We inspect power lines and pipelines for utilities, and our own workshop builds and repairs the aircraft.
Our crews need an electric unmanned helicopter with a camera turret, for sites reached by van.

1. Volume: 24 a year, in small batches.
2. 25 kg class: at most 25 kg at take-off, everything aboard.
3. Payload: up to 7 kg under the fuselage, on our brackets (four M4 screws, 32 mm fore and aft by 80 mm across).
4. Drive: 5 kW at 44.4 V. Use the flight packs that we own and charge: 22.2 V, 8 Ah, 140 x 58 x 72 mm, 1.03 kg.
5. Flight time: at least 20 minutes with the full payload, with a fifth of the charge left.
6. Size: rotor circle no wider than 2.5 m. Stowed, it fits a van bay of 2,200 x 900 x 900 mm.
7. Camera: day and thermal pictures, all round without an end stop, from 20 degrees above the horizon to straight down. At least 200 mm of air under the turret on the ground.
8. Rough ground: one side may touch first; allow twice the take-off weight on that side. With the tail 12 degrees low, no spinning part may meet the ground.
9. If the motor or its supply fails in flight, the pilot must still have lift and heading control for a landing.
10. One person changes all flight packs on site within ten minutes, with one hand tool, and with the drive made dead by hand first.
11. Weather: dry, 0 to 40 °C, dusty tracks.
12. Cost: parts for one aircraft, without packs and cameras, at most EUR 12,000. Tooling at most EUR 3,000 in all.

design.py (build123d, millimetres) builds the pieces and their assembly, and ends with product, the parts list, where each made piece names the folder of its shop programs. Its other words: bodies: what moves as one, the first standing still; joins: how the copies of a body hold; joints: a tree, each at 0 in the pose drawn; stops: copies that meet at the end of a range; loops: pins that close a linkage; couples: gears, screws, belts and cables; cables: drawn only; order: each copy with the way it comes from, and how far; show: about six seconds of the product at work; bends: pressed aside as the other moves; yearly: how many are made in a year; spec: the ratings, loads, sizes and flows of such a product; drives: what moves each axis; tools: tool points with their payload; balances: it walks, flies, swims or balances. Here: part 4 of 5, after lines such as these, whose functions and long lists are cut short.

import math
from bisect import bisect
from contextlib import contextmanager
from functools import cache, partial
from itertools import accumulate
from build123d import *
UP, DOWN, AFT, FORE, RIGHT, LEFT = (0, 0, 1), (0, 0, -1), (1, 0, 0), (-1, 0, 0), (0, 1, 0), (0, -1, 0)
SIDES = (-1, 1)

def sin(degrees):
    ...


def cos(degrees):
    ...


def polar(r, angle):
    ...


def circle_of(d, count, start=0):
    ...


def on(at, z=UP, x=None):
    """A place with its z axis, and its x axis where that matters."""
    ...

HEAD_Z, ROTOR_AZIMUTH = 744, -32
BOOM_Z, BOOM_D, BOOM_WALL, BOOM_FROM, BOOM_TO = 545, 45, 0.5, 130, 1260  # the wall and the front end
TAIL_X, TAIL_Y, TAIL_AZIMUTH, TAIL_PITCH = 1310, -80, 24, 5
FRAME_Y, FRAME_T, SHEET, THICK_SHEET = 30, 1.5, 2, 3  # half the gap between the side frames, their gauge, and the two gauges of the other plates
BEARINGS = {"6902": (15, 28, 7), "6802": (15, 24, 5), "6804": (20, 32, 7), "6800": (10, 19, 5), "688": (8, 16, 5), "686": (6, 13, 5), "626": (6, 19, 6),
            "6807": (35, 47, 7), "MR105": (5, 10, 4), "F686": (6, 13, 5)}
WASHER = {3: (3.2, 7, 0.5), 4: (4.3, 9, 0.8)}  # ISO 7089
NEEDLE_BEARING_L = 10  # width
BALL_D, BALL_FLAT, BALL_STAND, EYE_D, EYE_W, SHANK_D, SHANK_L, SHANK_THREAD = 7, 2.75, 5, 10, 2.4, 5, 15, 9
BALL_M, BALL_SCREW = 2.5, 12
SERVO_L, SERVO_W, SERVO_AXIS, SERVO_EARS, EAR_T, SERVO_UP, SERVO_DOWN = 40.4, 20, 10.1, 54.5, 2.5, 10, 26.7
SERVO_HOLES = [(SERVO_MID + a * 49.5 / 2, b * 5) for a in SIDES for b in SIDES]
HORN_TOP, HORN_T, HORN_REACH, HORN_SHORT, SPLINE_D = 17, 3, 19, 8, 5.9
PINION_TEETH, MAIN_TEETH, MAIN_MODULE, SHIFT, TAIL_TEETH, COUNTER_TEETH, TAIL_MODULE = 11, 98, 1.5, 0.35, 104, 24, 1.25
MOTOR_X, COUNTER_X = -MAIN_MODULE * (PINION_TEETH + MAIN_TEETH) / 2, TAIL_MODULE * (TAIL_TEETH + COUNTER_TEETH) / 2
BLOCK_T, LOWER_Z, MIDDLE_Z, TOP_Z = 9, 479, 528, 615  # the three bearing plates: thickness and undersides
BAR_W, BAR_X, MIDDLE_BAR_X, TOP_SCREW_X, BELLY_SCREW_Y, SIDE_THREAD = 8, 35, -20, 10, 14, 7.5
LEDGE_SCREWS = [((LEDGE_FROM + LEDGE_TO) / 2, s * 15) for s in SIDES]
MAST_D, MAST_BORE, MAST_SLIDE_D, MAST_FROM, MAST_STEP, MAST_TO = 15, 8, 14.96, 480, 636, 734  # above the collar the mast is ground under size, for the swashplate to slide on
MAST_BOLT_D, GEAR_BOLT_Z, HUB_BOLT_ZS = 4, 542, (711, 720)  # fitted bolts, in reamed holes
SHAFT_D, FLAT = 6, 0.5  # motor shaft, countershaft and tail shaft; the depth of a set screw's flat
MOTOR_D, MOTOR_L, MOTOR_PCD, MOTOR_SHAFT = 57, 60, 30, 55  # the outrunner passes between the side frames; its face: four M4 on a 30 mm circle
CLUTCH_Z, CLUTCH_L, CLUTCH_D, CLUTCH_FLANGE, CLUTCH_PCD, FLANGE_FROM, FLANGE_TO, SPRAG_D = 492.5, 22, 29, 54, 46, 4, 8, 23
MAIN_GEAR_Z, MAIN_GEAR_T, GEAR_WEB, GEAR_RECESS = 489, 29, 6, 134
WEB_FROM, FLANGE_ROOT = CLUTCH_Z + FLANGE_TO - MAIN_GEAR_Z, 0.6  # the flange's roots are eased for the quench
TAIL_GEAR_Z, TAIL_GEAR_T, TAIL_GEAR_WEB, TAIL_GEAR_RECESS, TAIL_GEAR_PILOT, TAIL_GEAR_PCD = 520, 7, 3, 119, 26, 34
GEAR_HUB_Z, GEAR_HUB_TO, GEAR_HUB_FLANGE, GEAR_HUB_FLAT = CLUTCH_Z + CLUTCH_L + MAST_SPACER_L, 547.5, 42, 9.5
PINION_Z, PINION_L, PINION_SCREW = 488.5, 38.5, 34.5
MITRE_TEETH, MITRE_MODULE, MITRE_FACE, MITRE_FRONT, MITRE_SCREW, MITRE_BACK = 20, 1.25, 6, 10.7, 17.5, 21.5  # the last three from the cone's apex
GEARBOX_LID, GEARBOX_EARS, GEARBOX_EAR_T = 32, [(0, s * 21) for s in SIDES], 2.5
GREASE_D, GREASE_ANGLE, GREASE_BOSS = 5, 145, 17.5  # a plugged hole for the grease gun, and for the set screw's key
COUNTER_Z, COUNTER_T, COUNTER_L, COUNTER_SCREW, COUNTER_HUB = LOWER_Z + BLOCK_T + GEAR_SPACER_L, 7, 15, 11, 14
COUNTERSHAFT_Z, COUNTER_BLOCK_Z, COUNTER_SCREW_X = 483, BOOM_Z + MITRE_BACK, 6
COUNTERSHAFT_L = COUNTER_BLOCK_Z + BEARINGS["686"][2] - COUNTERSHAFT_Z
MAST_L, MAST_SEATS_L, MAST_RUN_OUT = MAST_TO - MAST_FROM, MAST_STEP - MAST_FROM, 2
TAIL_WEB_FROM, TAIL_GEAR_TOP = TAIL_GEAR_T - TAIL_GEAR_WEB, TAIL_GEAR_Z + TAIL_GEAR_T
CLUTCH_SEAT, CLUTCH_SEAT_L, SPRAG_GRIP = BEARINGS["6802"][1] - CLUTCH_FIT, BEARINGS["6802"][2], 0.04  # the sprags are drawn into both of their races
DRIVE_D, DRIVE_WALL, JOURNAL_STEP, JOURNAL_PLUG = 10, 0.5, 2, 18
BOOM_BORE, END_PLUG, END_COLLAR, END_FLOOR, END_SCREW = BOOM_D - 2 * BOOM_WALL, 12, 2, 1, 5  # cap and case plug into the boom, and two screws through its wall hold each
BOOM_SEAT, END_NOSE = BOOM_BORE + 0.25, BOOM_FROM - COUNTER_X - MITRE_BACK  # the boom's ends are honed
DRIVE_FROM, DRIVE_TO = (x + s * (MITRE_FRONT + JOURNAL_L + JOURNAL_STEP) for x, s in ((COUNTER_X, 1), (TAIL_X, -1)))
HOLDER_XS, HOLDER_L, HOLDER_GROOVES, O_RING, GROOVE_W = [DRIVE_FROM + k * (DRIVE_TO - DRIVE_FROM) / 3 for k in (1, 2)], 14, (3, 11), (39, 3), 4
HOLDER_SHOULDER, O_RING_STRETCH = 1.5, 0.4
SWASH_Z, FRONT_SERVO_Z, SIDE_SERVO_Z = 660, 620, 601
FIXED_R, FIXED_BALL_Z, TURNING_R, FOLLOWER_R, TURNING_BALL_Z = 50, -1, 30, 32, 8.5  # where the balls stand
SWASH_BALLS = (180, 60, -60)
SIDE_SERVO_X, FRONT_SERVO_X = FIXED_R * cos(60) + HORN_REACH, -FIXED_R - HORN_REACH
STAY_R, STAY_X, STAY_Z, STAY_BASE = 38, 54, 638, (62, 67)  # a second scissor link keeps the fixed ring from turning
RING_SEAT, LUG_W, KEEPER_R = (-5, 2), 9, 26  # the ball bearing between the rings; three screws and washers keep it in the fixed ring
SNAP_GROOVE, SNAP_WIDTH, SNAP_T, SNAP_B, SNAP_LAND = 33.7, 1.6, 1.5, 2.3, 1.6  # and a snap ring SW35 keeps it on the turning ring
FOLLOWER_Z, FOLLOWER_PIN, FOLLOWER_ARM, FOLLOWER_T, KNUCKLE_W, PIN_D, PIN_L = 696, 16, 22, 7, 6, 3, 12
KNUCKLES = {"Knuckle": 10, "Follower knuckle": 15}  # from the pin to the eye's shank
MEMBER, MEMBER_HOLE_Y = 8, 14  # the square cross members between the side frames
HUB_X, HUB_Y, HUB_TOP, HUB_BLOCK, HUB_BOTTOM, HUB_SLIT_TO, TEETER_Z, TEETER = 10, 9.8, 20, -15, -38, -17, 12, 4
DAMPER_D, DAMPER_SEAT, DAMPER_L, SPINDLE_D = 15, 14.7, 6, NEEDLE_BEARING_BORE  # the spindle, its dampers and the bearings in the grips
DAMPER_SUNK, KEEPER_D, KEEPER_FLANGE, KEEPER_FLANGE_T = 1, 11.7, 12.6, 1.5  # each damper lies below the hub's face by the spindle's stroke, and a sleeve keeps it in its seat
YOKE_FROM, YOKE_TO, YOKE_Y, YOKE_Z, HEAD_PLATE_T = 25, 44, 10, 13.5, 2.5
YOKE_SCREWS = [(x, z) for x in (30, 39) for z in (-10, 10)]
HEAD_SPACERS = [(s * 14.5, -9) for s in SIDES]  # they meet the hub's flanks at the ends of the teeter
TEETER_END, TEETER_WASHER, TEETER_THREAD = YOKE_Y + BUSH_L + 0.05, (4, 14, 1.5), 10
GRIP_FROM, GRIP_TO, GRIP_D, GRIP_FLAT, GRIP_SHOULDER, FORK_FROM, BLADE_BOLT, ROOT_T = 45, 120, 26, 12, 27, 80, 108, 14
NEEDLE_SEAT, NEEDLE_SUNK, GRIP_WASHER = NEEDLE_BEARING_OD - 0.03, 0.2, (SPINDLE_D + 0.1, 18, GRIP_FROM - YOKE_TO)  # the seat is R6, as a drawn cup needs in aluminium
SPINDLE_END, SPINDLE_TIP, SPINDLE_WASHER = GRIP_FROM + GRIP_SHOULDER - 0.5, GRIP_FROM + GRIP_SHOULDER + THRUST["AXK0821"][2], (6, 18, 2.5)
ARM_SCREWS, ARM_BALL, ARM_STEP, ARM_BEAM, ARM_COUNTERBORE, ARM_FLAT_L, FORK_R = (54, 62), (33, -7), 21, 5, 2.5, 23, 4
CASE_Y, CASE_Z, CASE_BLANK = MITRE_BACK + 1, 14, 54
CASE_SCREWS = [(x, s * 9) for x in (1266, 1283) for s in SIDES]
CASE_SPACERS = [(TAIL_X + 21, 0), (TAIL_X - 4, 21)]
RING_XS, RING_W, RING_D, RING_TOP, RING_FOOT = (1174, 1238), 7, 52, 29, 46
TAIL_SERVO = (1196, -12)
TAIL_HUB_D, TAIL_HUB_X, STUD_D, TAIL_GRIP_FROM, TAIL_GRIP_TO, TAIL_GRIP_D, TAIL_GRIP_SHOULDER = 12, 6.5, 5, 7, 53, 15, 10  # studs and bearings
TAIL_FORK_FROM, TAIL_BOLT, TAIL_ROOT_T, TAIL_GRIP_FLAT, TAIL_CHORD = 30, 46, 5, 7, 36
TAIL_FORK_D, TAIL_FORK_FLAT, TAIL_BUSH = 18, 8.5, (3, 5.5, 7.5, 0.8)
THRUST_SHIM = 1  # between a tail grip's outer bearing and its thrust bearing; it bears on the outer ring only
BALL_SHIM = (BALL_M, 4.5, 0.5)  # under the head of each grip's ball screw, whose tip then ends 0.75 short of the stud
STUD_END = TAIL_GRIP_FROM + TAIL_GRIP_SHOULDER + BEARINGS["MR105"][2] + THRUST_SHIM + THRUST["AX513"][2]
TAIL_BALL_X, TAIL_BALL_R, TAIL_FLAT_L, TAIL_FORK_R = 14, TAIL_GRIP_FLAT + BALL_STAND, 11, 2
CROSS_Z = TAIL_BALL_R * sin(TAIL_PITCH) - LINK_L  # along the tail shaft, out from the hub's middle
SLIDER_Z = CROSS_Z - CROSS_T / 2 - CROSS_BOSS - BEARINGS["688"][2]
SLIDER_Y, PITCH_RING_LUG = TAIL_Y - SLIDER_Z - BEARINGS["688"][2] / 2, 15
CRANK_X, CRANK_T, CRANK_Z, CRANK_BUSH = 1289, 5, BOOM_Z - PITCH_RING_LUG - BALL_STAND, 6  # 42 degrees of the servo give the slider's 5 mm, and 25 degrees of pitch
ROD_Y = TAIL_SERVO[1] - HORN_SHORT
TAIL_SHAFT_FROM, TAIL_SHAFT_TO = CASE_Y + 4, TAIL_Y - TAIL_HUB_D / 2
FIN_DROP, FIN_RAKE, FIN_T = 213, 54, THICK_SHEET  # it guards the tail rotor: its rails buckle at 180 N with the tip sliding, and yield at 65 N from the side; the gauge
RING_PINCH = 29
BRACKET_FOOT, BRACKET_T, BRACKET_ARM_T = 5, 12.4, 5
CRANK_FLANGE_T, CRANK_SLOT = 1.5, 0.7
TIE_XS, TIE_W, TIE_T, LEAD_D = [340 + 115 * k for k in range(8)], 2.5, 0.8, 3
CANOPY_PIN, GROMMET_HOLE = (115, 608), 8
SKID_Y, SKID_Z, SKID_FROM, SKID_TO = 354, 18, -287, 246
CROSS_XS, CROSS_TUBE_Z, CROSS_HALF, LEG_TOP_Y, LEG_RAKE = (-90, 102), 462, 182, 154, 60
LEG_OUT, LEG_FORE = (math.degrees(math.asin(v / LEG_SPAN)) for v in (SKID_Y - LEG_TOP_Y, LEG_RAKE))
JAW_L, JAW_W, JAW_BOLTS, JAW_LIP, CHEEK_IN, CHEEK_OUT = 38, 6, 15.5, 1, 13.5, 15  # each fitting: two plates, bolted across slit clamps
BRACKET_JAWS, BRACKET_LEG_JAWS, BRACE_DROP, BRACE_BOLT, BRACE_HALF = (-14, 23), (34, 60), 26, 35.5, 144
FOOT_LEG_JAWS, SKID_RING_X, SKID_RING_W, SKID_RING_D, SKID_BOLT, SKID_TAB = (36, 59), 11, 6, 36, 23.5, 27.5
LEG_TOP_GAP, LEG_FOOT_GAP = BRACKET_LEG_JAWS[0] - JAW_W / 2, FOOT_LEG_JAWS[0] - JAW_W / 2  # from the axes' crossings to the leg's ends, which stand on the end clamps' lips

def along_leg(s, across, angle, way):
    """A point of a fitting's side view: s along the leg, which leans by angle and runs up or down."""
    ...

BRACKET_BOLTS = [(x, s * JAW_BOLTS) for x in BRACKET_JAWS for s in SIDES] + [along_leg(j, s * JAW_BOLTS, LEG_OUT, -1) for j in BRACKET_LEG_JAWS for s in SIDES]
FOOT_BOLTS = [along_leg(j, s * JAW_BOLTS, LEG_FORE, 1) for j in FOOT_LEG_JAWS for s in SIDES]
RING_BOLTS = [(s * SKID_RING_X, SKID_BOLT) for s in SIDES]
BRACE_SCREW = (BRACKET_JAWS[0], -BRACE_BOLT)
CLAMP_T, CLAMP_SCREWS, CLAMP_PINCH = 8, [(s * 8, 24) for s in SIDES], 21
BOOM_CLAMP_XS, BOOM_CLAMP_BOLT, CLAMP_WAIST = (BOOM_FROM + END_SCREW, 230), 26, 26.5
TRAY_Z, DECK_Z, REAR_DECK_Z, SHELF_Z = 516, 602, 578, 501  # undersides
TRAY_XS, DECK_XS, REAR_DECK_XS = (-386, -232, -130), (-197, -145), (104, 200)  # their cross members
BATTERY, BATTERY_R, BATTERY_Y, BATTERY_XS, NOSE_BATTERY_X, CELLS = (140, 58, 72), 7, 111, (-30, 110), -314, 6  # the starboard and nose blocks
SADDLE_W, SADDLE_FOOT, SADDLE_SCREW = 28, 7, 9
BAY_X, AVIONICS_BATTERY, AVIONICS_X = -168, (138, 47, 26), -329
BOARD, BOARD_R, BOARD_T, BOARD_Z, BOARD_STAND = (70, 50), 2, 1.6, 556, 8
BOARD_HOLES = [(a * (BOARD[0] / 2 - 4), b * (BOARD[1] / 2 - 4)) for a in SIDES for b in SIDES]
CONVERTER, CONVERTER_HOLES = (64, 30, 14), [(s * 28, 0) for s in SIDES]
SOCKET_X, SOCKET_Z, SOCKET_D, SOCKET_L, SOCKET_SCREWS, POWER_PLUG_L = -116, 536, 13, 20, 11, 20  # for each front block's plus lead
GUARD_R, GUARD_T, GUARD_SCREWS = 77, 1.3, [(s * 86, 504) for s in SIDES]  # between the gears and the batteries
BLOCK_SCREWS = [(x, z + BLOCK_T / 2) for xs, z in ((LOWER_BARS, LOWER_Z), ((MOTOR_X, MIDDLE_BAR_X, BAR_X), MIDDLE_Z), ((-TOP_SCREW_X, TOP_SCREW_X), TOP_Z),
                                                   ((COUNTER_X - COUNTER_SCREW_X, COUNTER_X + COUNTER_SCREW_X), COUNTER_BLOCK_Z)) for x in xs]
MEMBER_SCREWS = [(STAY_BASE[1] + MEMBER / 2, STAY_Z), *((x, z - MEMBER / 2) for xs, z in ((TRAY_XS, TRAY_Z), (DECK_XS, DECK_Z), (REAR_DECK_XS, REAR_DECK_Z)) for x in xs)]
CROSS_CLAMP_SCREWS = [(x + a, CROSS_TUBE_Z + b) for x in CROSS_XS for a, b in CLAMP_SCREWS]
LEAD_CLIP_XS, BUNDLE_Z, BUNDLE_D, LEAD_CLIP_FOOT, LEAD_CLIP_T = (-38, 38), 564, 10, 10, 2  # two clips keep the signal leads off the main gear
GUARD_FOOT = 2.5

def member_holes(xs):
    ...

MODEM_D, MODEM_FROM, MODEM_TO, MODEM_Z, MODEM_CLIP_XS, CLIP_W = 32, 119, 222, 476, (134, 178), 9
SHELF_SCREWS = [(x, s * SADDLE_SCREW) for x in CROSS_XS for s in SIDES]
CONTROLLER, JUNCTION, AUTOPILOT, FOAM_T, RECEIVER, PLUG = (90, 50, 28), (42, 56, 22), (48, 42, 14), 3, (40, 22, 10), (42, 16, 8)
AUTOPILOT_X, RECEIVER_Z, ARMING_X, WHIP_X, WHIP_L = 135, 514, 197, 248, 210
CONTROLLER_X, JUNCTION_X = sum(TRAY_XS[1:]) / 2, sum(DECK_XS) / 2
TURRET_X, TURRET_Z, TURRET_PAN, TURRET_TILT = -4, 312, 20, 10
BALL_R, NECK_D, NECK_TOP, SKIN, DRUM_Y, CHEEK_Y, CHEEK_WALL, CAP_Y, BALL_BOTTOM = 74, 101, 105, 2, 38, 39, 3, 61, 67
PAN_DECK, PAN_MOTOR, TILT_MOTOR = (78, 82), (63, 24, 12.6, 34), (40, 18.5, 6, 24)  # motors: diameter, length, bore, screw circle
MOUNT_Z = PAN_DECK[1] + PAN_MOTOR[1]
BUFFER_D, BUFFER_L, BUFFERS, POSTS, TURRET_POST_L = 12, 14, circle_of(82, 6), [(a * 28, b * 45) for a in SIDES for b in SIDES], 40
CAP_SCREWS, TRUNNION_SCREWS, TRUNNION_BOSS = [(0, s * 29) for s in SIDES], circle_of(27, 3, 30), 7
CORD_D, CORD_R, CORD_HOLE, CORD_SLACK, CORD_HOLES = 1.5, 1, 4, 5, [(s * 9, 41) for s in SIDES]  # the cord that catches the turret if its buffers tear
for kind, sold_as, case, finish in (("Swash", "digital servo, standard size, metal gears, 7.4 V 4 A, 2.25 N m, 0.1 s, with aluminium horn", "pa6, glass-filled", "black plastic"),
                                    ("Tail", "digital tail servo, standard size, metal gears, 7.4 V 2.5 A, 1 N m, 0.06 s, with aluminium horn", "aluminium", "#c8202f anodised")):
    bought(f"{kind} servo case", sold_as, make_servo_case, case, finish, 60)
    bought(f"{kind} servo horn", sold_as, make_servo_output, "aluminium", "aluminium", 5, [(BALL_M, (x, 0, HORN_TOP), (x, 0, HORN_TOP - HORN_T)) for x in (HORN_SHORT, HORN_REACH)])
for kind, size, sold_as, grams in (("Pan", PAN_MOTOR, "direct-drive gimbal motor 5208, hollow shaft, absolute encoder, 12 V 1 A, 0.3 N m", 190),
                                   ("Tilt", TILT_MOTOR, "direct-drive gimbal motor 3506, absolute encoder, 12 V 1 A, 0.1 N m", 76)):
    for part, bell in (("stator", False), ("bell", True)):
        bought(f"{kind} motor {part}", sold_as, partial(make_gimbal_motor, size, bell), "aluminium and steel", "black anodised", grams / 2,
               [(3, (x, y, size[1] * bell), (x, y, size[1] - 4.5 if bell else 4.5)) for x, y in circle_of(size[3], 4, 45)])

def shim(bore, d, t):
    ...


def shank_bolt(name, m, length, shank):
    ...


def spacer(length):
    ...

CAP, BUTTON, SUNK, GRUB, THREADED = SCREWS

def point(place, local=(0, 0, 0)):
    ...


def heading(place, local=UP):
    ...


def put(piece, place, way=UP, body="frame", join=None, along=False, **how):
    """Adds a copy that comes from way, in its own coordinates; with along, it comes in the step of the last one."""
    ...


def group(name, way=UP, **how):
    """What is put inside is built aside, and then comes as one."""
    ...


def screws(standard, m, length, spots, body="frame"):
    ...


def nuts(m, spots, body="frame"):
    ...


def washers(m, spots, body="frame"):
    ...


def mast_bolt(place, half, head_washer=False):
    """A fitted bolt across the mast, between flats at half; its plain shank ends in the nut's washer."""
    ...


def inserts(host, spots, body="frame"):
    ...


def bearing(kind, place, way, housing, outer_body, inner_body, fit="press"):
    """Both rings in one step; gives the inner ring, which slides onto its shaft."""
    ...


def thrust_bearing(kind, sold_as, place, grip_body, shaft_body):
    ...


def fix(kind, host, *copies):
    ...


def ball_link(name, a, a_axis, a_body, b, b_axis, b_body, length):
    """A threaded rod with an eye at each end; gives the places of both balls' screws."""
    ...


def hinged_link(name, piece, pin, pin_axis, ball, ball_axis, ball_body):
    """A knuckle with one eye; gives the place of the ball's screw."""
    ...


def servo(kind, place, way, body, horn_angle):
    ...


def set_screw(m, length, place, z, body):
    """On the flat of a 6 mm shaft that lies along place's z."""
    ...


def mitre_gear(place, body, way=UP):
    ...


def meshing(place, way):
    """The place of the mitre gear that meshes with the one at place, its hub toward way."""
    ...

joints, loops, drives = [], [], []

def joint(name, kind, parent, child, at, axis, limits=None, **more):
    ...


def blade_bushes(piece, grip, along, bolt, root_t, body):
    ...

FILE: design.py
def blade(kind, place, up, grip, bolt, m, length, flat, limits):
    """It swings on its bolt, which draws the fork's bushes onto its root: it finds its lag in flight, and folds for transport."""
    body = grip.replace("grip", "blade")
    copy = put(f"{kind} blade", place, AFT, body)
    put(shank_bolt(f"{kind} blade bolt", m, length, math.floor(2 * flat)), up * Pos(bolt, 0, flat), body=grip, travel=length + 3)
    nuts(m, [up * on((bolt, 0, -flat), DOWN)], grip)
    joint(f"{body} lag", "hinge", grip, body, point(up, (bolt, 0, 0)), heading(up), limits, holds_by=[copy.replace("blade", "grip"), copy])


def ball_loop(first, second, at):
    loops.append({"type": "ball", "between": [first, second], "at": list(at), "axis": list(UP)})


# The drive is stacked on the lower plate
MAST, MOTOR_BODY, COUNTER = "main rotor", "motor", "countershaft"
plate = put("Lower plate", Pos(0, 0, LOWER_Z))
for x, kind, body, fit in ((0, "6902", MAST, "press"), (MOTOR_X, "626", MOTOR_BODY, "glue"), (COUNTER_X, "686", COUNTER, "glue")):
    bearing(kind, Pos(x, 0, LOWER_Z + BLOCK_T - BEARINGS[kind][2]), UP, plate, "frame", body, fit)
turned = Rot(0, 0, ROTOR_AZIMUTH)
mast = put("Mast", turned * Pos(0, 0, MAST_FROM), body=MAST)
put("Mast spacer", Pos(0, 0, LOWER_Z + BLOCK_T), body=MAST, travel=MAST_L)
with group("main gear"):
    clutch = put("Clutch hub", turned * Pos(0, 0, CLUTCH_Z), body=MAST)
    sprag = put("Sprag clutch", Pos(0, 0, CLUTCH_Z + 5), body=MAST, join=(clutch, "press"))
    for z, way in ((CLUTCH_Z, DOWN), (CLUTCH_Z + CLUTCH_L - CLUTCH_SEAT_L, UP)):
        bearing("6802", Pos(0, 0, z), way, clutch, MAST, MAST)
    main_gear = put("Main gear", turned * Pos(0, 0, MAIN_GEAR_Z), body=MAST)
    screws(BUTTON, 4, 10, [turned * Pos(x, y, MAIN_GEAR_Z + WEB_FROM + GEAR_WEB) for x, y in circle_of(CLUTCH_PCD, 6)], MAST)
put("Mast spacer", Pos(0, 0, CLUTCH_Z + CLUTCH_L), body=MAST, travel=MAST_L)
with group("tail gear"):
    put("Gear hub", turned * Pos(0, 0, GEAR_HUB_Z), body=MAST)
    tail_gear = put("Tail gear", turned * Pos(0, 0, TAIL_GEAR_Z), body=MAST)
    screws(SUNK, 3, 8, [turned * Pos(x, y, TAIL_GEAR_TOP) for x, y in circle_of(TAIL_GEAR_PCD, 6)], MAST)
counter = Pos(COUNTER_X, 0, 0) * Rot(0, 0, (180 - ROTOR_AZIMUTH * TAIL_TEETH) / COUNTER_TEETH)
put("Countershaft", counter * Pos(0, 0, COUNTERSHAFT_Z), body=COUNTER)
put("Gear spacer", counter * Pos(0, 0, LOWER_Z + BLOCK_T), body=COUNTER, travel=COUNTERSHAFT_L)
counter_gear = put("Counter gear", counter * Pos(0, 0, COUNTER_Z), body=COUNTER)
set_screw(4, 4, counter, COUNTER_Z + COUNTER_SCREW, COUNTER)
with group("middle block"):
    plate = put("Middle block", Pos(0, 0, MIDDLE_Z))
    bearing("6804", Pos(0, 0, MIDDLE_Z), DOWN, plate, "frame", MAST)
mast_bolt(turned * Pos(0, 0, GEAR_BOLT_Z), GEAR_HUB_FLAT, head_washer=True)
with group("motor on its mount"):
    put("Motor mount", Pos(0, 0, MIDDLE_Z))
    motor = Pos(MOTOR_X, 0, 0) * Rot(0, 0, (180 * (MAIN_TEETH + 1) - ROTOR_AZIMUTH * MAIN_TEETH) / PINION_TEETH)
    stator = put("Motor stator", Pos(MOTOR_X, 0, MIDDLE_Z + BLOCK_T))
    bell = put("Motor bell", motor * Pos(0, 0, MIDDLE_Z + BLOCK_T), body=MOTOR_BODY, along=True)
    screws(CAP, 4, 10, [on((MOTOR_X + x, y, MIDDLE_Z + BLOCK_T / 2), DOWN) for x, y in circle_of(MOTOR_PCD, 4, 45)])
    pinion = put("Pinion", motor * Pos(0, 0, PINION_Z), DOWN, MOTOR_BODY, (bell, "glue"))  # retaining compound, which lets go when heated
    set_screw(3, 3, motor, PINION_Z + PINION_SCREW, MOTOR_BODY)
screws(CAP, 3, 8, [Pos(x, y, MIDDLE_Z + BLOCK_T) for x, y in LEDGE_SCREWS])
FRONT_APEX = counter * Pos(0, 0, BOOM_Z)
housing = put("Mitre housing", Pos(COUNTER_X, 0, BOOM_Z))
mitres = [mitre_gear(FRONT_APEX, COUNTER)]
put("Grease plug", Pos(COUNTER_X, 0, BOOM_Z + MITRE_SCREW) * Rot(0, 0, GREASE_ANGLE) * on((GREASE_BOSS, 0, 0), AFT), join=(housing, "press"), travel=8)
with group("counter block"):
    plate = put("Counter block", Pos(COUNTER_X, 0, COUNTER_BLOCK_Z))
    bearing("686", Pos(COUNTER_X, 0, COUNTER_BLOCK_Z), DOWN, plate, "frame", COUNTER, "glue")
screws(BUTTON, 3, 8, [on((COUNTER_X + x, y, COUNTER_BLOCK_Z - GEARBOX_EAR_T), DOWN) for x, y in GEARBOX_EARS])
with group("top block"):
    plate = put("Top block", Pos(0, 0, TOP_Z))
    bearing("6902", Pos(0, 0, TOP_Z + BLOCK_T - 7), UP, plate, "frame", MAST)
put("Collar", Pos(0, 0, TOP_Z + BLOCK_T), body=MAST)
for way in (AFT, RIGHT):
    screws(GRUB, 4, 4, [on(Vector(way) * (MAST_D / 2 + 4) + Vector(0, 0, TOP_Z + BLOCK_T + 5), way)], MAST)
fix("press", mast, sprag)  # the sprags are sprung against hub and mast, and wedge one way only
joint("main rotor", "hinge", "frame", MAST, (0, 0, TOP_Z), UP)
joint("motor", "hinge", "frame", MOTOR_BODY, (MOTOR_X, 0, MIDDLE_Z + BLOCK_T), UP)
joint("countershaft", "hinge", "frame", COUNTER, (COUNTER_X, 0, MIDDLE_Z), UP)
drives.append({"joint": "main rotor", "by": [stator, bell], "rated": 27, "peak": 38, "speed": 8700})  # 113 A (5 kW) and 160 A x 0.028 N m/A x 98 / 11, less 5 % in the gears


# Side frames, each with its servos and their links
def on_side(s, x, z, out=0, inward=False):
    return on((x, s * (FRAME_Y + FRAME_T + out), z), (0, -s if inward else s, 0), AFT)


swash_screws, sockets = [], {}


def swash_servo(name, place, angle, rod_length):
    """Bolts a servo to a side frame, from which it comes out by itself, and hangs its link on its horn. The screws' heads lie outside."""
    horn_body, link_body = name + " horn", name + " link"
    case, horn = servo("Swash", place, UP, horn_body, 180)
    ends = [[place * on((x, y, z), way) for x, y in SERVO_HOLES] for z, way in ((EAR_T, UP), (-FRAME_T, DOWN))]
    outside, inside = sorted(ends, key=lambda spots: -abs(spots[0].position.Y))
    screws(CAP, 3, 10, outside)
    nuts(3, inside)
    low, high = point(place, (-HORN_REACH, 0, HORN_TOP + BALL_STAND)), (*polar(FIXED_R, angle), SWASH_Z + FIXED_BALL_Z)
    with group(link_body, heading(place)):
        at_horn, at_swash = ball_link(link_body, low, heading(place), horn_body, high, (*polar(1, angle), 0), "fixed ring", rod_length)
    screws(CAP, BALL_M, BALL_SCREW, [at_horn], horn_body)
    swash_screws.append(at_swash)
    joint(name, "hinge", "frame", horn_body, point(place, (0, 0, SERVO_UP)), heading(place, (0, 0, heading(place, RIGHT)[2])), [-55, 55])  # plus lowers the swashplate, which adds pitch
    joint(link_body, "ball", horn_body, link_body, low, list((Vector(high) - Vector(low)).normalized()), {"tilt": [-75, 75], "lean": [-75, 75], "turn": [-15, 15]})
    ball_loop(link_body, "fixed ring", high)
    drives.append({"joint": name, "by": [case, horn], "rated": 0.75, "peak": 2.25, "speed": 600})


for s, side in ((1, "right"), (-1, "left")):
    if s < 0:
        for x, z in MEMBER_SCREWS:
            put("Cross member", Pos(x, 0, z) * Rot(0, 90 * (z == STAY_Z), 0), LEFT)
        screws(CAP, 3, 8, [on_side(1, x, z) for x, z in MEMBER_SCREWS])
    with group(f"{side} frame", (0, s, 0)):
        upright = Plane.XZ.offset(FRAME_Y if s < 0 else -FRAME_Y - FRAME_T).location
        side_frame = put("Side frame", upright)
        put("Gear guard", Rot(0, 0, 90 - 90 * s), RIGHT)
        sockets[s] = put("Power socket", on_side(s, SOCKET_X, SOCKET_Z))
        for spots, over in ((GUARD_SCREWS, GUARD_FOOT), ([(SOCKET_X, SOCKET_Z + a * SOCKET_SCREWS) for a in SIDES], 2)):
            screws(BUTTON, 3, 10, [on_side(s, x, z, over) for x, z in spots])
            nuts(3, [on_side(s, x, z, -FRAME_T, True) for x, z in spots])
        swash_servo(f"{side} servo", on((SIDE_SERVO_X, s * (FRAME_Y + FRAME_T), SIDE_SERVO_Z), (0, s, 0), AFT), s * 60, 45)
        for x in CROSS_XS:
            put("Cross clamp", on((x, s * (FRAME_Y - CLAMP_T / 2) + CLAMP_T / 2, CROSS_TUBE_Z), LEFT, AFT), (0, 0, s))
        screws(CAP, 3, 8, [on_side(s, x, z) for x, z in CROSS_CLAMP_SCREWS])
        put("Canopy post", on_side(s, *CANOPY_PIN))
        screws(CAP, 3, 8, [on_side(s, *CANOPY_PIN, -FRAME_T, True)])
        if s > 0:
            put("Long edging", upright, join=(side_frame, "snap"))
            put("Receiver", on_side(s, BAY_X, RECEIVER_Z), join=(side_frame, "glue"))  # double-sided tape
            swash_servo("front servo", on((FRONT_SERVO_X, FRAME_Y, FRONT_SERVO_Z), LEFT, FORE), 180, 25)
            for x in LEAD_CLIP_XS:
                put("Lead clip", on((x, FRAME_Y + FRAME_T, BUNDLE_Z), AFT, RIGHT), AFT)
            screws(BUTTON, 3, 10, [on_side(s, x, BUNDLE_Z - LEAD_CLIP_FOOT, LEAD_CLIP_T) for x in LEAD_CLIP_XS])
            nuts(3, [on_side(s, x, BUNDLE_Z - LEAD_CLIP_FOOT, -FRAME_T, True) for x in LEAD_CLIP_XS])
            spots = [(BAY_X + x, BOARD_Z + z) for x, z in BOARD_HOLES]
            for k, (x, z) in enumerate(spots):
                put(spacer(BOARD_STAND), on_side(s, x, z), along=k > 0)
            screws(BUTTON, 3, 5, [on_side(s, x, z, -FRAME_T, True) for x, z in spots])
            put("Supply board", on_side(s, BAY_X, BOARD_Z, BOARD_STAND))
            screws(BUTTON, 3, 5, [on_side(s, x, z, BOARD_STAND + BOARD_T) for x, z in spots])
        else:
            put("Turret converter", on_side(s, BAY_X, BOARD_Z))
            screws(BUTTON, 3, 6, [on_side(s, BAY_X + x, BOARD_Z, -FRAME_T, True) for x, z in CONVERTER_HOLES])
    screws(CAP, 3, 8, [on_side(s, x, z) for x, z in BLOCK_SCREWS + MEMBER_SCREWS * (s < 0)])


def scissor(name, piece, knuckle, root, root_body, pin_x, ball, ball_body, ranges):
    """An arm and a link from the pin at pin_x of root's piece to the ball at (x, z) of the same frame; ranges: the arm's and the link's.
    Gives the piece and the place of the ball's screw."""
    reach, slope = math.dist((pin_x, 0), ball), math.atan2(ball[1], ball[0] - pin_x)
    bend = math.acos((FOLLOWER_ARM ** 2 + reach ** 2 - (KNUCKLES[knuckle] + SHANK_L) ** 2) / (2 * FOLLOWER_ARM * reach))
    arm = root * Pos(pin_x, 0, 0) * Rot(0, -math.degrees(slope + bend), 0)
    elbow, centre = point(arm, (FOLLOWER_ARM, 0, 0)), point(root, (ball[0], 0, ball[1]))
    with group(name):
        base = put(piece, root, body=root_body)
        fork = put("Follower arm", arm, AFT, f"{name} arm")
        with group(f"{name} link", heading(arm, AFT)):
            spot = hinged_link(f"{name} link", knuckle, elbow, heading(arm, RIGHT), centre, heading(root, AFT), ball_body)
        for k, x in enumerate((0, FOLLOWER_ARM)):
            put("Pin", arm * on((x, -PIN_L / 2, 0), RIGHT), body=f"{name} arm", join=(fork, "press"), along=k > 0)
    joint(f"{name} arm", "hinge", root_body, f"{name} arm", point(arm), heading(arm, RIGHT), ranges[0])
    joint(f"{name} link", "hinge", f"{name} arm", f"{name} link", elbow, heading(arm, RIGHT), ranges[1])
    ball_loop(f"{name} link", ball_body, centre)
    return base, spot


# Swashplate and follower
_, stay_screw = scissor("stay", "Stay lug", "Knuckle", Pos(STAY_X, 0, STAY_Z), "frame", 0, (STAY_R - STAY_X, SWASH_Z + FIXED_BALL_Z - STAY_Z), "fixed ring", ([-54, 44], [-54, 25]))
screws(CAP, 3, 12, [on((STAY_BASE[0], s * MEMBER_HOLE_Y, STAY_Z), FORE) for s in SIDES])
HEAD = Pos(0, 0, HEAD_Z) * Rot(0, 0, ROTOR_AZIMUTH)
SWASH = Pos(0, 0, SWASH_Z) * Rot(0, 0, ROTOR_AZIMUTH)
with group("swashplate"):
    ring = put("Turning ring", SWASH, body="turning ring")
    put("Swash race", SWASH, DOWN, "turning ring", (ring, "glue"))
    put("Swash ball", SWASH, body="swash ball", along=True)
    with group("fixed ring", DOWN):
        fixed = put("Fixed ring", Pos(0, 0, SWASH_Z), body="fixed ring")
        fix("glue", ring, bearing("6807", Pos(0, 0, SWASH_Z + RING_SEAT[0]), DOWN, fixed, "fixed ring", "turning ring", "glue"))
        keepers = [on((*polar(KEEPER_R, angle), SWASH_Z + RING_SEAT[0]), DOWN) for angle in SWASH_BALLS]
        washers(3, keepers, "fixed ring")
        screws(BUTTON, 3, 6, [spot * Pos(0, 0, WASHER[3][2]) for spot in keepers], "fixed ring")
    put("Snap ring", SWASH * Pos(0, 0, RING_SEAT[0] - SNAP_T), DOWN, "turning ring", (ring, "snap"), travel=10)
for spot in (*swash_screws, stay_screw):
    screws(CAP, BALL_M, BALL_SCREW, [spot], "fixed ring")
joint("collective", "slide", MAST, "swash ball", (0, 0, SWASH_Z), UP, [-8, 8])
joint("cyclic", "ball", "swash ball", "turning ring", (0, 0, SWASH_Z), UP, {"tilt": [-13, 13], "lean": [-13, 13], "turn": [-3, 3]})
joint("swash bearing", "hinge", "turning ring", "fixed ring", (0, 0, SWASH_Z), UP)
FOLLOWER = Pos(0, 0, FOLLOWER_Z) * Rot(0, 0, ROTOR_AZIMUTH)
follower, follower_screw = scissor("follower", "Follower clamp", "Follower knuckle", FOLLOWER, MAST, FOLLOWER_PIN, (FOLLOWER_R, SWASH_Z + TURNING_BALL_Z - FOLLOWER_Z), "turning ring", ([-49, 42], [-52, 38]))
screws(CAP, BALL_M, BALL_SCREW, [follower_screw], "turning ring")
fix("clamp", mast, follower)
screws(CAP, 3, 12, [FOLLOWER * on((-13, 6, 0), RIGHT)], MAST)

# Main head
MAIN_GRIPS = [(f"main grip {k + 1}", HEAD * Rot(0, 0, 180 * k)) for k in range(2)]
with group("head"):
    hub = put("Hub", HEAD, body=MAST)
    put("Teeter pin", HEAD * on((0, -TEETER_END, TEETER_Z), RIGHT), body=MAST, join=(hub, "press"))
    dampers = [put("Head damper", arm * on((HUB_X - DAMPER_SUNK - DAMPER_L, 0, 0), AFT), body=MAST, join=(hub, "press")) for name, arm in MAIN_GRIPS]
    spindle = put("Spindle", HEAD * on((0, 0, 0), AFT), body="yoke", travel=2 * SPINDLE_TIP)
    for name, arm in MAIN_GRIPS:
        put("Damper sleeve", arm * on((HUB_X, 0, 0), AFT), body="yoke", travel=SPINDLE_TIP)
        put("Yoke block", arm * on((YOKE_FROM, 0, 0), AFT, UP), body="yoke")
    teeter_stops = [put(spacer(2 * YOKE_Y), HEAD * on((x, -YOKE_Y, z), RIGHT), body="yoke") for x, z in HEAD_SPACERS]
    for name, arm in MAIN_GRIPS:
        face = arm * on((0, -YOKE_Y, 0), LEFT, AFT)
        with group(f"head plate of {name}", heading(face)):
            plate = put("Head plate", face, body="yoke")
            put("Teeter bush", face * Pos(0, TEETER_Z, 0), body="yoke", join=(plate, "press"))
        screws(BUTTON, 3, 10, [face * Pos(x, z, HEAD_PLATE_T) for x, z in [(s * x, z) for s in SIDES for x, z in YOKE_SCREWS] + HEAD_SPACERS], "yoke")
        put(shim(*TEETER_WASHER), face * Pos(0, TEETER_Z, TEETER_END - YOKE_Y), body=MAST)
        screws(BUTTON, 4, 10, [face * Pos(0, TEETER_Z, TEETER_END - YOKE_Y + TEETER_WASHER[2])], MAST)
    for name, arm in MAIN_GRIPS:
        along = arm * on((GRIP_FROM, 0, 0), AFT, UP)
        put("Grip washer", arm * on((YOKE_TO, 0, 0), AFT), body="yoke")
        with group(f"{name} with its bearings", heading(along)):
            grip = put("Main grip", along, body=name)
            for z, way in ((NEEDLE_SUNK, DOWN), (GRIP_SHOULDER - NEEDLE_SUNK - NEEDLE_BEARING_L, UP)):
                put("Needle bearing cup", along * Pos(0, 0, z), way, name, (grip, "press"))
                put("Needle bearing rollers", along * Pos(0, 0, z), body="yoke", along=True)
            side = arm * on((0, 0, 0), LEFT, AFT)
            put("Pitch arm", side, body=name)
            screws(CAP, 3, 16, [side * Pos(x, 0, ARM_STEP + ARM_BEAM - ARM_COUNTERBORE) for x in ARM_SCREWS], name)
        thrust_bearing("AXK0821", "needle thrust bearing AXK0821 with two washers LS0821", along * Pos(0, 0, GRIP_SHOULDER), name, "yoke")
        end = along * Pos(0, 0, SPINDLE_TIP - GRIP_FROM)
        put(shim(*SPINDLE_WASHER), end, body="yoke")
        screws(CAP, 6, 20, [end * Pos(0, 0, SPINDLE_WASHER[2])], "yoke")  # class 12.9
        blade_bushes("Blade bush", grip, along, BLADE_BOLT - GRIP_FROM, ROOT_T, name)
for z in HUB_BOLT_ZS:
    mast_bolt(HEAD * Pos(0, 0, z - HEAD_Z), HUB_Y)
fix("clamp", mast, hub)
joint("teeter", "hinge", MAST, "yoke", point(HEAD, (0, 0, TEETER_Z)), heading(HEAD, RIGHT), [-TEETER, TEETER], holds_by=[dampers[0], spindle])
stops = [{"joint": "teeter", "at": s * TEETER, "between": [stop, hub]} for s, stop in zip(SIDES, teeter_stops)]
for name, arm in MAIN_GRIPS:
    top, out = point(arm, (0, -ARM_BALL[0], ARM_BALL[1])), heading(arm, LEFT)
    low = point(arm, (0, -TURNING_R, SWASH_Z + TURNING_BALL_Z - HEAD_Z))
    with group(f"{name} link", path=[[10 * v for v in out], [0, 0, 120]]):
        at_ring, at_arm = ball_link(f"{name} link", low, out, "turning ring", top, out, name, 55)
    screws(CAP, BALL_M, BALL_SCREW, [at_ring], "turning ring")
    screws(CAP, BALL_M, BALL_SCREW, [at_arm], name)
    joint(f"{name} pitch", "hinge", "yoke", name, point(arm, (GRIP_FROM, 0, 0)), heading(arm, AFT), [-21, 21])
    joint(f"{name} link", "ball", "turning ring", f"{name} link", low, list((Vector(top) - Vector(low)).normalized()), {"tilt": [-15, 15], "lean": [-15, 15], "turn": [-15, 15]})
    ball_loop(f"{name} link", name, top)

# The tail is built on the boom
TAIL, DRIVE = "tail rotor", "torque tube"
TAIL_HUB = on((TAIL_X, TAIL_Y, BOOM_Z), LEFT, (-sin(TAIL_AZIMUTH), 0, cos(TAIL_AZIMUTH)))
TAIL_SHAFT = TAIL_HUB * Pos(0, 0, TAIL_Y) * Rot(0, 0, 90)  # on the boom's centre line; x points to the set screws
TAIL_APEX = TAIL_SHAFT * Rot(180, 0, 0)
TUBE_GEARS = [meshing(FRONT_APEX, AFT), meshing(TAIL_APEX, FORE)]
TAIL_GRIPS = [(f"tail grip {k + 1}", TAIL_HUB * Rot(0, 0, 180 * k)) for k in range(2)]
boom_clamps = []
for s in SIDES:
    boom_clamps += [put("Boom clamp", on((x, 0, BOOM_Z), AFT, (0, s, 0)), (0, s, 0), travel=120) for x in BOOM_CLAMP_XS]
    screws(CAP, 3, 8, [on_side(s, x, BOOM_Z - s * BOOM_CLAMP_BOLT) for x in BOOM_CLAMP_XS])

with group("boom", AFT):
    boom = put("Boom", on((BOOM_FROM, 0, BOOM_Z), AFT, UP))
    with group(DRIVE, AFT, travel=BOOM_TO):
        tube = put("Torque tube", on((DRIVE_FROM, 0, BOOM_Z), AFT), body=DRIVE)
        for k, (x, way) in enumerate(zip(HOLDER_XS, (FORE, AFT))):
            with group(f"tube bearing {k + 1}", way, travel=450):
                spool = on((x - HOLDER_SHOULDER, 0, BOOM_Z), AFT)
                holder = put("Bearing holder", spool)
                fix("glue", tube, bearing("6800", spool * Pos(0, 0, HOLDER_SHOULDER), UP, holder, "frame", DRIVE, "glue"))
                for z, side in zip(HOLDER_GROOVES, (DOWN, UP)):
                    put("O-ring", spool * Pos(0, 0, z), side, join=(boom, "press"), travel=10)
        for place in TUBE_GEARS:
            put("Journal", place * Pos(0, 0, MITRE_FRONT), DOWN, DRIVE, (tube, "glue"))
    for x in RING_XS:
        put("Tail ring", on((x, 0, BOOM_Z), AFT, RIGHT), join=(boom, "clamp"), travel=150)
    screws(CAP, 3, 12, [Pos(x, RING_PINCH, BOOM_Z + 6) for x in RING_XS])
    for piece, x, way, place in zip(("Boom cap", "Tail case"), (BOOM_FROM, BOOM_TO), (FORE, AFT), TUBE_GEARS):
        with group(piece.lower(), way):
            end = on((x, 0, BOOM_Z), way, UP)
            cap = put(piece, end, join=(boom, "glue") if way == AFT else None)  # the cap is only screwed, and frees the tube to come out
            for z, side in ((-END_FLOOR, DOWN), (END_NOSE - BEARINGS["686"][2], UP)):
                bearing("686", end * Pos(0, 0, z), side, cap, "frame", DRIVE, "glue")
        mitres.append(mitre_gear(place, DRIVE, DOWN))
    for s in SIDES:
        screws(BUTTON, 3, 5, [on((BOOM_TO - END_SCREW, s * BOOM_D / 2, BOOM_Z), (0, s, 0))])
    put("Tail shaft", TAIL_SHAFT * Pos(0, 0, -TAIL_SHAFT_FROM), body=TAIL)
    mitres.append(mitre_gear(TAIL_APEX, TAIL))
    put("Gear spacer", TAIL_SHAFT * Pos(0, 0, -MITRE_FRONT), body=TAIL, travel=100)
    put("Tail cover", on((TAIL_X, 0, BOOM_Z), LEFT, AFT), AFT)  # packed with grease
    for k, (x, z) in enumerate(CASE_SPACERS):
        put(spacer(round(2 * CASE_Y)), on((x, -CASE_Y, BOOM_Z + z), RIGHT), along=k > 0)
    for s in SIDES:
        with group(f"tail plate {s + 2}", (0, s, 0)):
            plate = put("Tail plate", on((TAIL_X, s * (CASE_Y + THICK_SHEET / 2) + THICK_SHEET / 2, BOOM_Z), LEFT, AFT))
            bearing("F686", on((TAIL_X, s * (CASE_Y - 1), BOOM_Z), (0, s, 0)), DOWN, plate, "frame", TAIL, "glue")
    put("Crank bracket", Pos(CRANK_X, SLIDER_Y, CRANK_Z + CRANK_T / 2 + 0.05), LEFT)
    put("Fin", on((TAIL_X, CASE_Y + THICK_SHEET + FIN_T, BOOM_Z), LEFT, AFT), DOWN)
    for s, spots, over, length in ((-1, CASE_SCREWS[::2], BRACKET_FOOT, 14), (-1, CASE_SCREWS[1::2] + CASE_SPACERS, 0, 10),
                                   (1, CASE_SCREWS[2:] + CASE_SPACERS[:1], FIN_T, 12), (1, CASE_SCREWS[:2] + CASE_SPACERS[1:], 0, 10)):
        screws(BUTTON, 3, length, [on((x, s * (CASE_Y + THICK_SHEET + over), BOOM_Z + z), (0, s, 0)) for x, z in spots])
    with group("tail slider", LEFT):
        sleeve = put("Slider sleeve", TAIL_HUB * Pos(0, 0, SLIDER_Z), body="tail slider")
        with group("pitch ring", LEFT):
            ring_at = on((TAIL_X, TAIL_Y - SLIDER_Z, BOOM_Z), LEFT, AFT)
            ring = put("Pitch ring", ring_at, body="pitch ring")
            bearing("688", ring_at, UP, ring, "pitch ring", "tail slider", "glue")
        cross = put("Pitch cross", TAIL_HUB * Pos(0, 0, CROSS_Z), body="tail slider", join=(sleeve, "glue"))
    put("Slider ball", on((TAIL_X, SLIDER_Y, CRANK_Z), DOWN), body="pitch ring")
    screws(CAP, BALL_M, BALL_SCREW, [on((TAIL_X, SLIDER_Y, CRANK_Z - BALL_FLAT), DOWN)], "pitch ring")
    put("Bellcrank", Pos(CRANK_X, SLIDER_Y, CRANK_Z), DOWN, "bellcrank")
    pivot = on((CRANK_X, SLIDER_Y, CRANK_Z + CRANK_T / 2 + 0.05), DOWN)
    put("Crank bush", pivot)
    screws(CAP, 3, 12, [pivot * Pos(0, 0, CRANK_T + 0.1 + CRANK_FLANGE_T)])
    with group("tail head", LEFT):
        put("Tail hub", TAIL_HUB * on((0, 0, 0), AFT, DOWN), body=TAIL)
        for name, arm in TAIL_GRIPS:
            along = arm * Rot(TAIL_PITCH, 0, 0) * on((TAIL_GRIP_FROM, 0, 0), AFT, UP)
            with group(f"{name} with its bearings", heading(along)):
                grip = put("Tail grip", along, body=name)
                for z, way in ((0, DOWN), (TAIL_GRIP_SHOULDER, UP)):
                    bearing("MR105", along * Pos(0, 0, z), way, grip, name, TAIL, "glue")
            end = along * Pos(0, 0, TAIL_GRIP_SHOULDER + BEARINGS["MR105"][2])
            put(shim(9, 13, THRUST_SHIM), end, body=name)
            thrust_bearing("AX513", "needle thrust bearing AX 5 13 with plate CP 2 5 13", end * Pos(0, 0, THRUST_SHIM), name, TAIL)
            put(shim(3, 10, 1), along * Pos(0, 0, STUD_END - TAIL_GRIP_FROM), body=TAIL)
            screws(CAP, 3, 6, [along * Pos(0, 0, STUD_END - TAIL_GRIP_FROM + 1)], TAIL)
            blade_bushes("Tail blade bush", grip, along, TAIL_BOLT - TAIL_GRIP_FROM, TAIL_ROOT_T, name)
    screws(GRUB, 3, 4, [TAIL_HUB * on((0, SHAFT_D / 2 - FLAT + 4, 0), RIGHT)], TAIL)
    for name, arm in TAIL_GRIPS:
        pitched = arm * Rot(TAIL_PITCH, 0, 0)
        ball, pin = point(pitched, (TAIL_BALL_X, TAIL_BALL_R, 0)), arm * on((TAIL_BALL_X, TAIL_BALL_R * cos(TAIL_PITCH), CROSS_Z), AFT)
        with group(f"{name} link", heading(pitched, RIGHT)):
            spot = hinged_link(f"{name} link", "Knuckle", point(pin), heading(pin), ball, heading(pitched, RIGHT), name)
        put("Pin", pin * Pos(0, 0, -PIN_L / 2), body="tail slider", join=(cross, "press"))
        put(shim(*BALL_SHIM), spot, body=name, travel=6)
        screws(CAP, BALL_M, BALL_SCREW, [spot * Pos(0, 0, BALL_SHIM[2])], name)
        blade("Tail", pitched * Rot(180, 0, 0), pitched, name, TAIL_BOLT, 3, 24, TAIL_FORK_FLAT + TAIL_BUSH[3], [-124, 102.5])
        joint(f"{name} pitch", "hinge", TAIL, name, point(arm, (TAIL_GRIP_FROM, 0, 0)), heading(arm, AFT), [-25, 25])
        joint(f"{name} link", "hinge", "tail slider", f"{name} link", point(pin), heading(pin), [-5, 5])
        ball_loop(f"{name} link", name, ball)
    with group("tail servo", DOWN):
        place = on((*TAIL_SERVO, BOOM_Z - RING_FOOT), UP, FORE)
        put("Servo plate", Pos(*TAIL_SERVO, BOOM_Z - RING_FOOT))
        case, horn = servo("Tail", place, UP, "tail servo horn", 90)
        screws(CAP, 3, 10, [place * Pos(x, y, EAR_T) for x, y in SERVO_HOLES])
        nuts(3, [place * on((x, y, -THICK_SHEET), DOWN, RIGHT) for x, y in SERVO_HOLES])
        front, rear = point(place, (0, HORN_SHORT, HORN_TOP + BALL_STAND)), (CRANK_X, ROD_Y, CRANK_Z - CRANK_T / 2 - BALL_STAND)
        with group("tail rod"):
            at_horn, at_crank = ball_link("tail rod", front, UP, "tail servo horn", rear, DOWN, "bellcrank", 80)
        screws(CAP, BALL_M, BALL_SCREW, [at_horn], "tail servo horn")
    screws(BUTTON, 3, 8, [on((x, TAIL_SERVO[1], BOOM_Z - RING_FOOT - THICK_SHEET), DOWN) for x in RING_XS])
    plate = put("Aerial plate", Pos(sum(RING_XS) / 2, 0, BOOM_Z + RING_TOP))
    screws(BUTTON, 3, 8, [Pos(x, 0, BOOM_Z + RING_TOP + SHEET) for x in RING_XS])
    put("Satellite aerial", Pos(sum(RING_XS) / 2, 0, BOOM_Z + RING_TOP + SHEET), join=(plate, "glue"))  # double-sided tape
    screws(CAP, BALL_M, BALL_SCREW, [at_crank], "bellcrank")
joint(DRIVE, "hinge", "frame", DRIVE, (DRIVE_FROM - JOURNAL_STEP, 0, BOOM_Z), AFT)
joint("tail rotor", "hinge", "frame", TAIL, (TAIL_X, 0, BOOM_Z), RIGHT)
joint("tail slider", "slide", TAIL, "tail slider", (TAIL_X, SLIDER_Y, BOOM_Z), LEFT, [-5, 5])
joint("pitch ring", "hinge", "tail slider", "pitch ring", (TAIL_X, SLIDER_Y, BOOM_Z), LEFT)
joint("bellcrank", "hinge", "frame", "bellcrank", (CRANK_X, SLIDER_Y, CRANK_Z), UP, [-14, 14])
joint("tail servo", "hinge", "frame", "tail servo horn", point(place, (0, 0, SERVO_UP)), UP, [-42, 42])
joint("tail rod", "ball", "tail servo horn", "tail rod", front, list((Vector(rear) - Vector(front)).normalized()), {"tilt": [-48, 48], "lean": [-48, 48], "turn": [-10, 10]})
ball_loop("tail rod", "bellcrank", rear)
loops.append({"type": "slot", "between": ["bellcrank", "pitch ring"], "at": [TAIL_X, SLIDER_Y, CRANK_Z], "axis": list(UP), "along": list(AFT)})
drives.append({"joint": "tail servo", "by": [case, horn], "rated": 0.35, "peak": 1, "speed": 1000})
fix("clamp", boom, *boom_clamps)
for s in SIDES:
    screws(BUTTON, 3, 8, [on((BOOM_CLAMP_XS[0], s * CLAMP_WAIST, BOOM_Z), (0, s, 0))])  # through clamp and boom into the cap: it sets the front gears' mesh and the tail's lean
    screws(CAP, 3, 40, [on_side(s, x, BOOM_Z + s * BOOM_CLAMP_BOLT) for x in BOOM_CLAMP_XS])
for x in TIE_XS:
    put("Cable tie", on((x, 0, BOOM_Z), AFT, RIGHT), join=(boom, "tie"), in_place="tied")

# Landing gear
cross_tubes = {}
for k, x in enumerate(CROSS_XS):
    cross_tubes[x] = put("Cross tube", on((x, -CROSS_HALF, CROSS_TUBE_Z), RIGHT), travel=240)
    fix("clamp", cross_tubes[x], f"Cross clamp-{k + 1}", f"Cross clamp-{k + 3}")
    screws(CAP, 3, 12, [on((x + CLAMP_PINCH, s * (FRAME_Y - CLAMP_T / 2), CROSS_TUBE_Z - 6.5), DOWN) for s in SIDES])
    for s in SIDES:
        place = on((x, s * BATTERY_Y, CROSS_TUBE_Z), (0, 2 * k - 1, 0), (1 - 2 * k, 0, 0))
        saddle = put("Shelf saddle", place, (0, 0, s * (2 * k - 1)), join=(cross_tubes[x], "clamp"), travel=120)
        inserts(saddle, [Pos(x, s * BATTERY_Y + a * SADDLE_SCREW, SHELF_Z) for a in SIDES])
        screws(CAP, 3, 16, [place * on((CLAMP_PINCH, -5.5, 0), LEFT)])
        nuts(3, [place * on((CLAMP_PINCH, 5.5, 0), RIGHT)])


def fitting(origin, x, toward, way):
    """The middle plane of a fitting at one end of a leg, which runs from origin toward the other one."""
    x, leg = Vector(x), (Vector(toward) - Vector(origin)).normalized()
    return on(origin, x.cross((leg - x * leg.dot(x)) * way), x)


def leg_clamps(place, stations, angle, way, leg):
    along = Vector(*along_leg(1, 0, angle, way))
    for piece, station in zip(("Tube clamp", "End clamp"), stations[::-1]):
        put(piece, place * on(along * station, along, Vector(UP).cross(along)), DOWN, join=(leg, "clamp"))


def cheeks(piece, place, bolts, side):
    """A fitting's two plates, and the bolts through them, whose heads lie toward side."""
    for s in SIDES:
        put(piece, place * Pos(0, 0, CHEEK_IN if s > 0 else -CHEEK_OUT), (0, 0, s))
    screws(BUTTON, 3, 35, [place * on((x, y, side * CHEEK_OUT), (0, 0, side)) for x, y in bolts])
    nuts(3, [place * on((x, y, -side * CHEEK_OUT), (0, 0, -side), RIGHT) for x, y in bolts])


brace = put("Brace", on((CROSS_XS[1] + BRACE_DROP * LEG_RAKE / math.hypot(LEG_RAKE, CROSS_TUBE_Z - SKID_Z), -BRACE_HALF,
                         CROSS_TUBE_Z - BRACE_DROP * (CROSS_TUBE_Z - SKID_Z) / math.hypot(LEG_RAKE, CROSS_TUBE_Z - SKID_Z)), RIGHT))
for s in SIDES:
    ends = [((x, s * LEG_TOP_Y, CROSS_TUBE_Z), (x + a * LEG_RAKE, s * SKID_Y, SKID_Z), a) for x, a in zip(CROSS_XS, SIDES)]
    feet = []
    for top, bottom, a in ends:
        bracket, foot, tube, braced = fitting(top, (0, s, 0), bottom, -1), fitting(bottom, (-a, 0, 0), top, 1), cross_tubes[top[0]], a > 0
        for x, piece in zip(BRACKET_JAWS, ("Brace clamp" if braced else "Tube clamp", "Tube clamp")):
            fix("clamp", put(piece, bracket * on((x, 0, 0), AFT, LEFT)), tube, *[brace] * (piece == "Brace clamp"))
        along = on(top, Vector(bottom) - Vector(top))
        with group(f"leg {s + 2}{a + 2}", heading(along)):
            leg = put("Leg", along * Pos(0, 0, LEG_TOP_GAP))
            leg_clamps(bracket, BRACKET_LEG_JAWS, LEG_OUT, -1, leg)
            leg_clamps(foot, FOOT_LEG_JAWS, LEG_FORE, 1, leg)
        cheeks("Leg bracket", bracket, BRACKET_BOLTS + [BRACE_SCREW] * braced, s)
        put("Tube cap", on((top[0], s * CROSS_HALF, CROSS_TUBE_Z), (0, s, 0)), join=(tube, "press"))
        feet.append((foot, s * a))
    with group(f"skid {s + 2}", (0, s, 0)):
        skid = put("Skid", on((SKID_FROM, s * SKID_Y, SKID_Z), AFT))
        for top, bottom, a in ends:
            for b in (-a, a):
                put("Skid ring", on(Vector(bottom) + Vector(b * SKID_RING_X, 0, 0), AFT, (0, CROSS_TUBE_Z - SKID_Z, s * (SKID_Y - LEG_TOP_Y))), (0, 0, a), join=(skid, "clamp"), travel=170)
        for x, turn in ((SKID_FROM, 180), (SKID_TO, 0)):
            put("Skid tip", Pos(x, s * SKID_Y, SKID_Z) * Rot(0, 0, turn), AFT, join=(skid, "glue"))
    for foot, side in feet:
        cheeks("Foot", foot, FOOT_BOLTS + RING_BOLTS, side)

# Trays and avionics
put("Nose tray", Pos(0, 0, TRAY_Z), path=[[0, 0, 0.5], [-260, 0, 0]])
screws(BUTTON, 3, 8, [Pos(x, y, TRAY_Z + SHEET) for x, y in member_holes(TRAY_XS[:1])])
put("Motor controller", Pos(CONTROLLER_X, 0, TRAY_Z + SHEET), path=[[0, 0, 3], [-260, 0, 0]])
screws(BUTTON, 3, 10, [Pos(x, y, TRAY_Z + SHEET + 2) for x, y in member_holes(TRAY_XS[1:])])
put("Junction block", Pos(JUNCTION_X, 0, DECK_Z))
screws(BUTTON, 3, 8, [Pos(x, y, DECK_Z + 2) for x, y in member_holes(DECK_XS)])
deck = put("Rear deck", Pos(0, 0, REAR_DECK_Z), path=[[0, 0, 0.5], [150, 0, 0]])
screws(BUTTON, 3, 8, [Pos(x, y, REAR_DECK_Z + SHEET) for x, y in member_holes(REAR_DECK_XS)])
foam = put("Foam pad", Pos(AUTOPILOT_X, 0, REAR_DECK_Z + SHEET), join=(deck, "glue"))  # double-sided tape on both faces
put("Autopilot", Pos(AUTOPILOT_X, 0, REAR_DECK_Z + SHEET + FOAM_T), join=(foam, "glue"))
put("Arming plug", Pos(ARMING_X, 0, REAR_DECK_Z + SHEET), join=(deck, "glue"))
with group("telemetry radio"):
    modem = put("Modem", on((MODEM_FROM, -BATTERY_Y, MODEM_Z), AFT))
    put("Whip aerial", Pos(WHIP_X, -BATTERY_Y, MODEM_Z), along=True)
    for x in MODEM_CLIP_XS[::-1]:
        clip = put("Modem clip", on((x, -BATTERY_Y, MODEM_Z), AFT, RIGHT), DOWN, join=(modem, "glue"))
        inserts(clip, [Pos(x, -BATTERY_Y, SHELF_Z)])
for s in SIDES:
    put("Shelf", Pos(0, s * BATTERY_Y, SHELF_Z))
    screws(SUNK, 3, 8, [Pos(x, s * BATTERY_Y + y, SHELF_Z + THICK_SHEET) for x, y in (*SHELF_SCREWS, *((x, 0) for x in MODEM_CLIP_XS if s < 0))])

# Turret
MOUNT = Pos(TURRET_X, 0, TURRET_Z)
PAN = MOUNT * Rot(0, 0, TURRET_PAN)
TILT = PAN * Rot(0, -TURRET_TILT, 0)
DAMPER_PLATE_Z = MOUNT_Z + SHEET + BUFFER_L
with group("payload mount", DOWN):
    belly = put("Belly plate", Pos(0, 0, LOWER_Z - THICK_SHEET))
    for k, (x, y) in enumerate(POSTS):
        put(spacer(TURRET_POST_L), MOUNT * Pos(x, y, DAMPER_PLATE_Z + SHEET), DOWN, along=k > 0)
    screws(BUTTON, 3, 10, [Pos(TURRET_X + x, y, LOWER_Z) for x, y in POSTS])
screws(BUTTON, 3, 10, [on((a * BAR_X, b * BELLY_SCREW_Y, LOWER_Z - THICK_SHEET), DOWN) for a in SIDES for b in SIDES])
with group("damper plate", DOWN):
    put("Damper plate", MOUNT * Pos(0, 0, DAMPER_PLATE_Z))
    for k, (x, y) in enumerate(BUFFERS):
        put("Buffer", MOUNT * Pos(x, y, MOUNT_Z + SHEET), DOWN, along=k > 0)
    screws(BUTTON, 3, 6, [MOUNT * Pos(x, y, DAMPER_PLATE_Z + SHEET) for x, y in BUFFERS])
screws(BUTTON, 3, 10, [MOUNT * on((x, y, DAMPER_PLATE_Z), DOWN) for x, y in POSTS])
with group("pan motor", DOWN):
    plate = put("Turret plate", MOUNT * Pos(0, 0, MOUNT_Z))
    pan_bell = put("Pan motor bell", MOUNT * Pos(0, 0, PAN_DECK[1]), DOWN)
    pan_stator = put("Pan motor stator", PAN * Pos(0, 0, PAN_DECK[1]), body="turret yoke", along=True)
    screws(BUTTON, 3, 6, [MOUNT * Pos(x, y, MOUNT_Z + SHEET) for x, y in circle_of(PAN_MOTOR[3], 4, 45)])
    put("Slip ring stator", MOUNT * Pos(0, 0, MOUNT_Z + SHEET), join=(plate, "glue"))
    slip_rotor = put("Slip ring rotor", MOUNT * Pos(0, 0, MOUNT_Z + SHEET), body="turret yoke", along=True)
screws(BUTTON, 3, 6, [MOUNT * on((x, y, MOUNT_Z), DOWN) for x, y in BUFFERS])
put("Turret cord", MOUNT * on((0, CORD_HOLES[0][1], DAMPER_PLATE_Z + SHEET), LEFT, AFT), join=("Damper plate-1", "glue"), in_place="threaded")  # a dab of silicone keeps it in place; the loop itself takes the load
with group("turret yoke", DOWN):
    yoke = put("Turret yoke", PAN, body="turret yoke", join=(slip_rotor, "glue"))  # a bead of silicone turns the slip ring, and peels off
    inserts(yoke, [PAN * on((x, -CHEEK_Y - TRUNNION_BOSS, z), LEFT) for x, z in TRUNNION_SCREWS], "turret yoke")
    for s in SIDES:
        inserts(yoke, [PAN * on((x, s * CAP_Y, z), (0, s, 0)) for x, z in CAP_SCREWS], "turret yoke")
screws(BUTTON, 3, 8, [PAN * on((x, y, PAN_DECK[0]), DOWN) for x, y in circle_of(PAN_MOTOR[3], 4, 45)], "turret yoke")
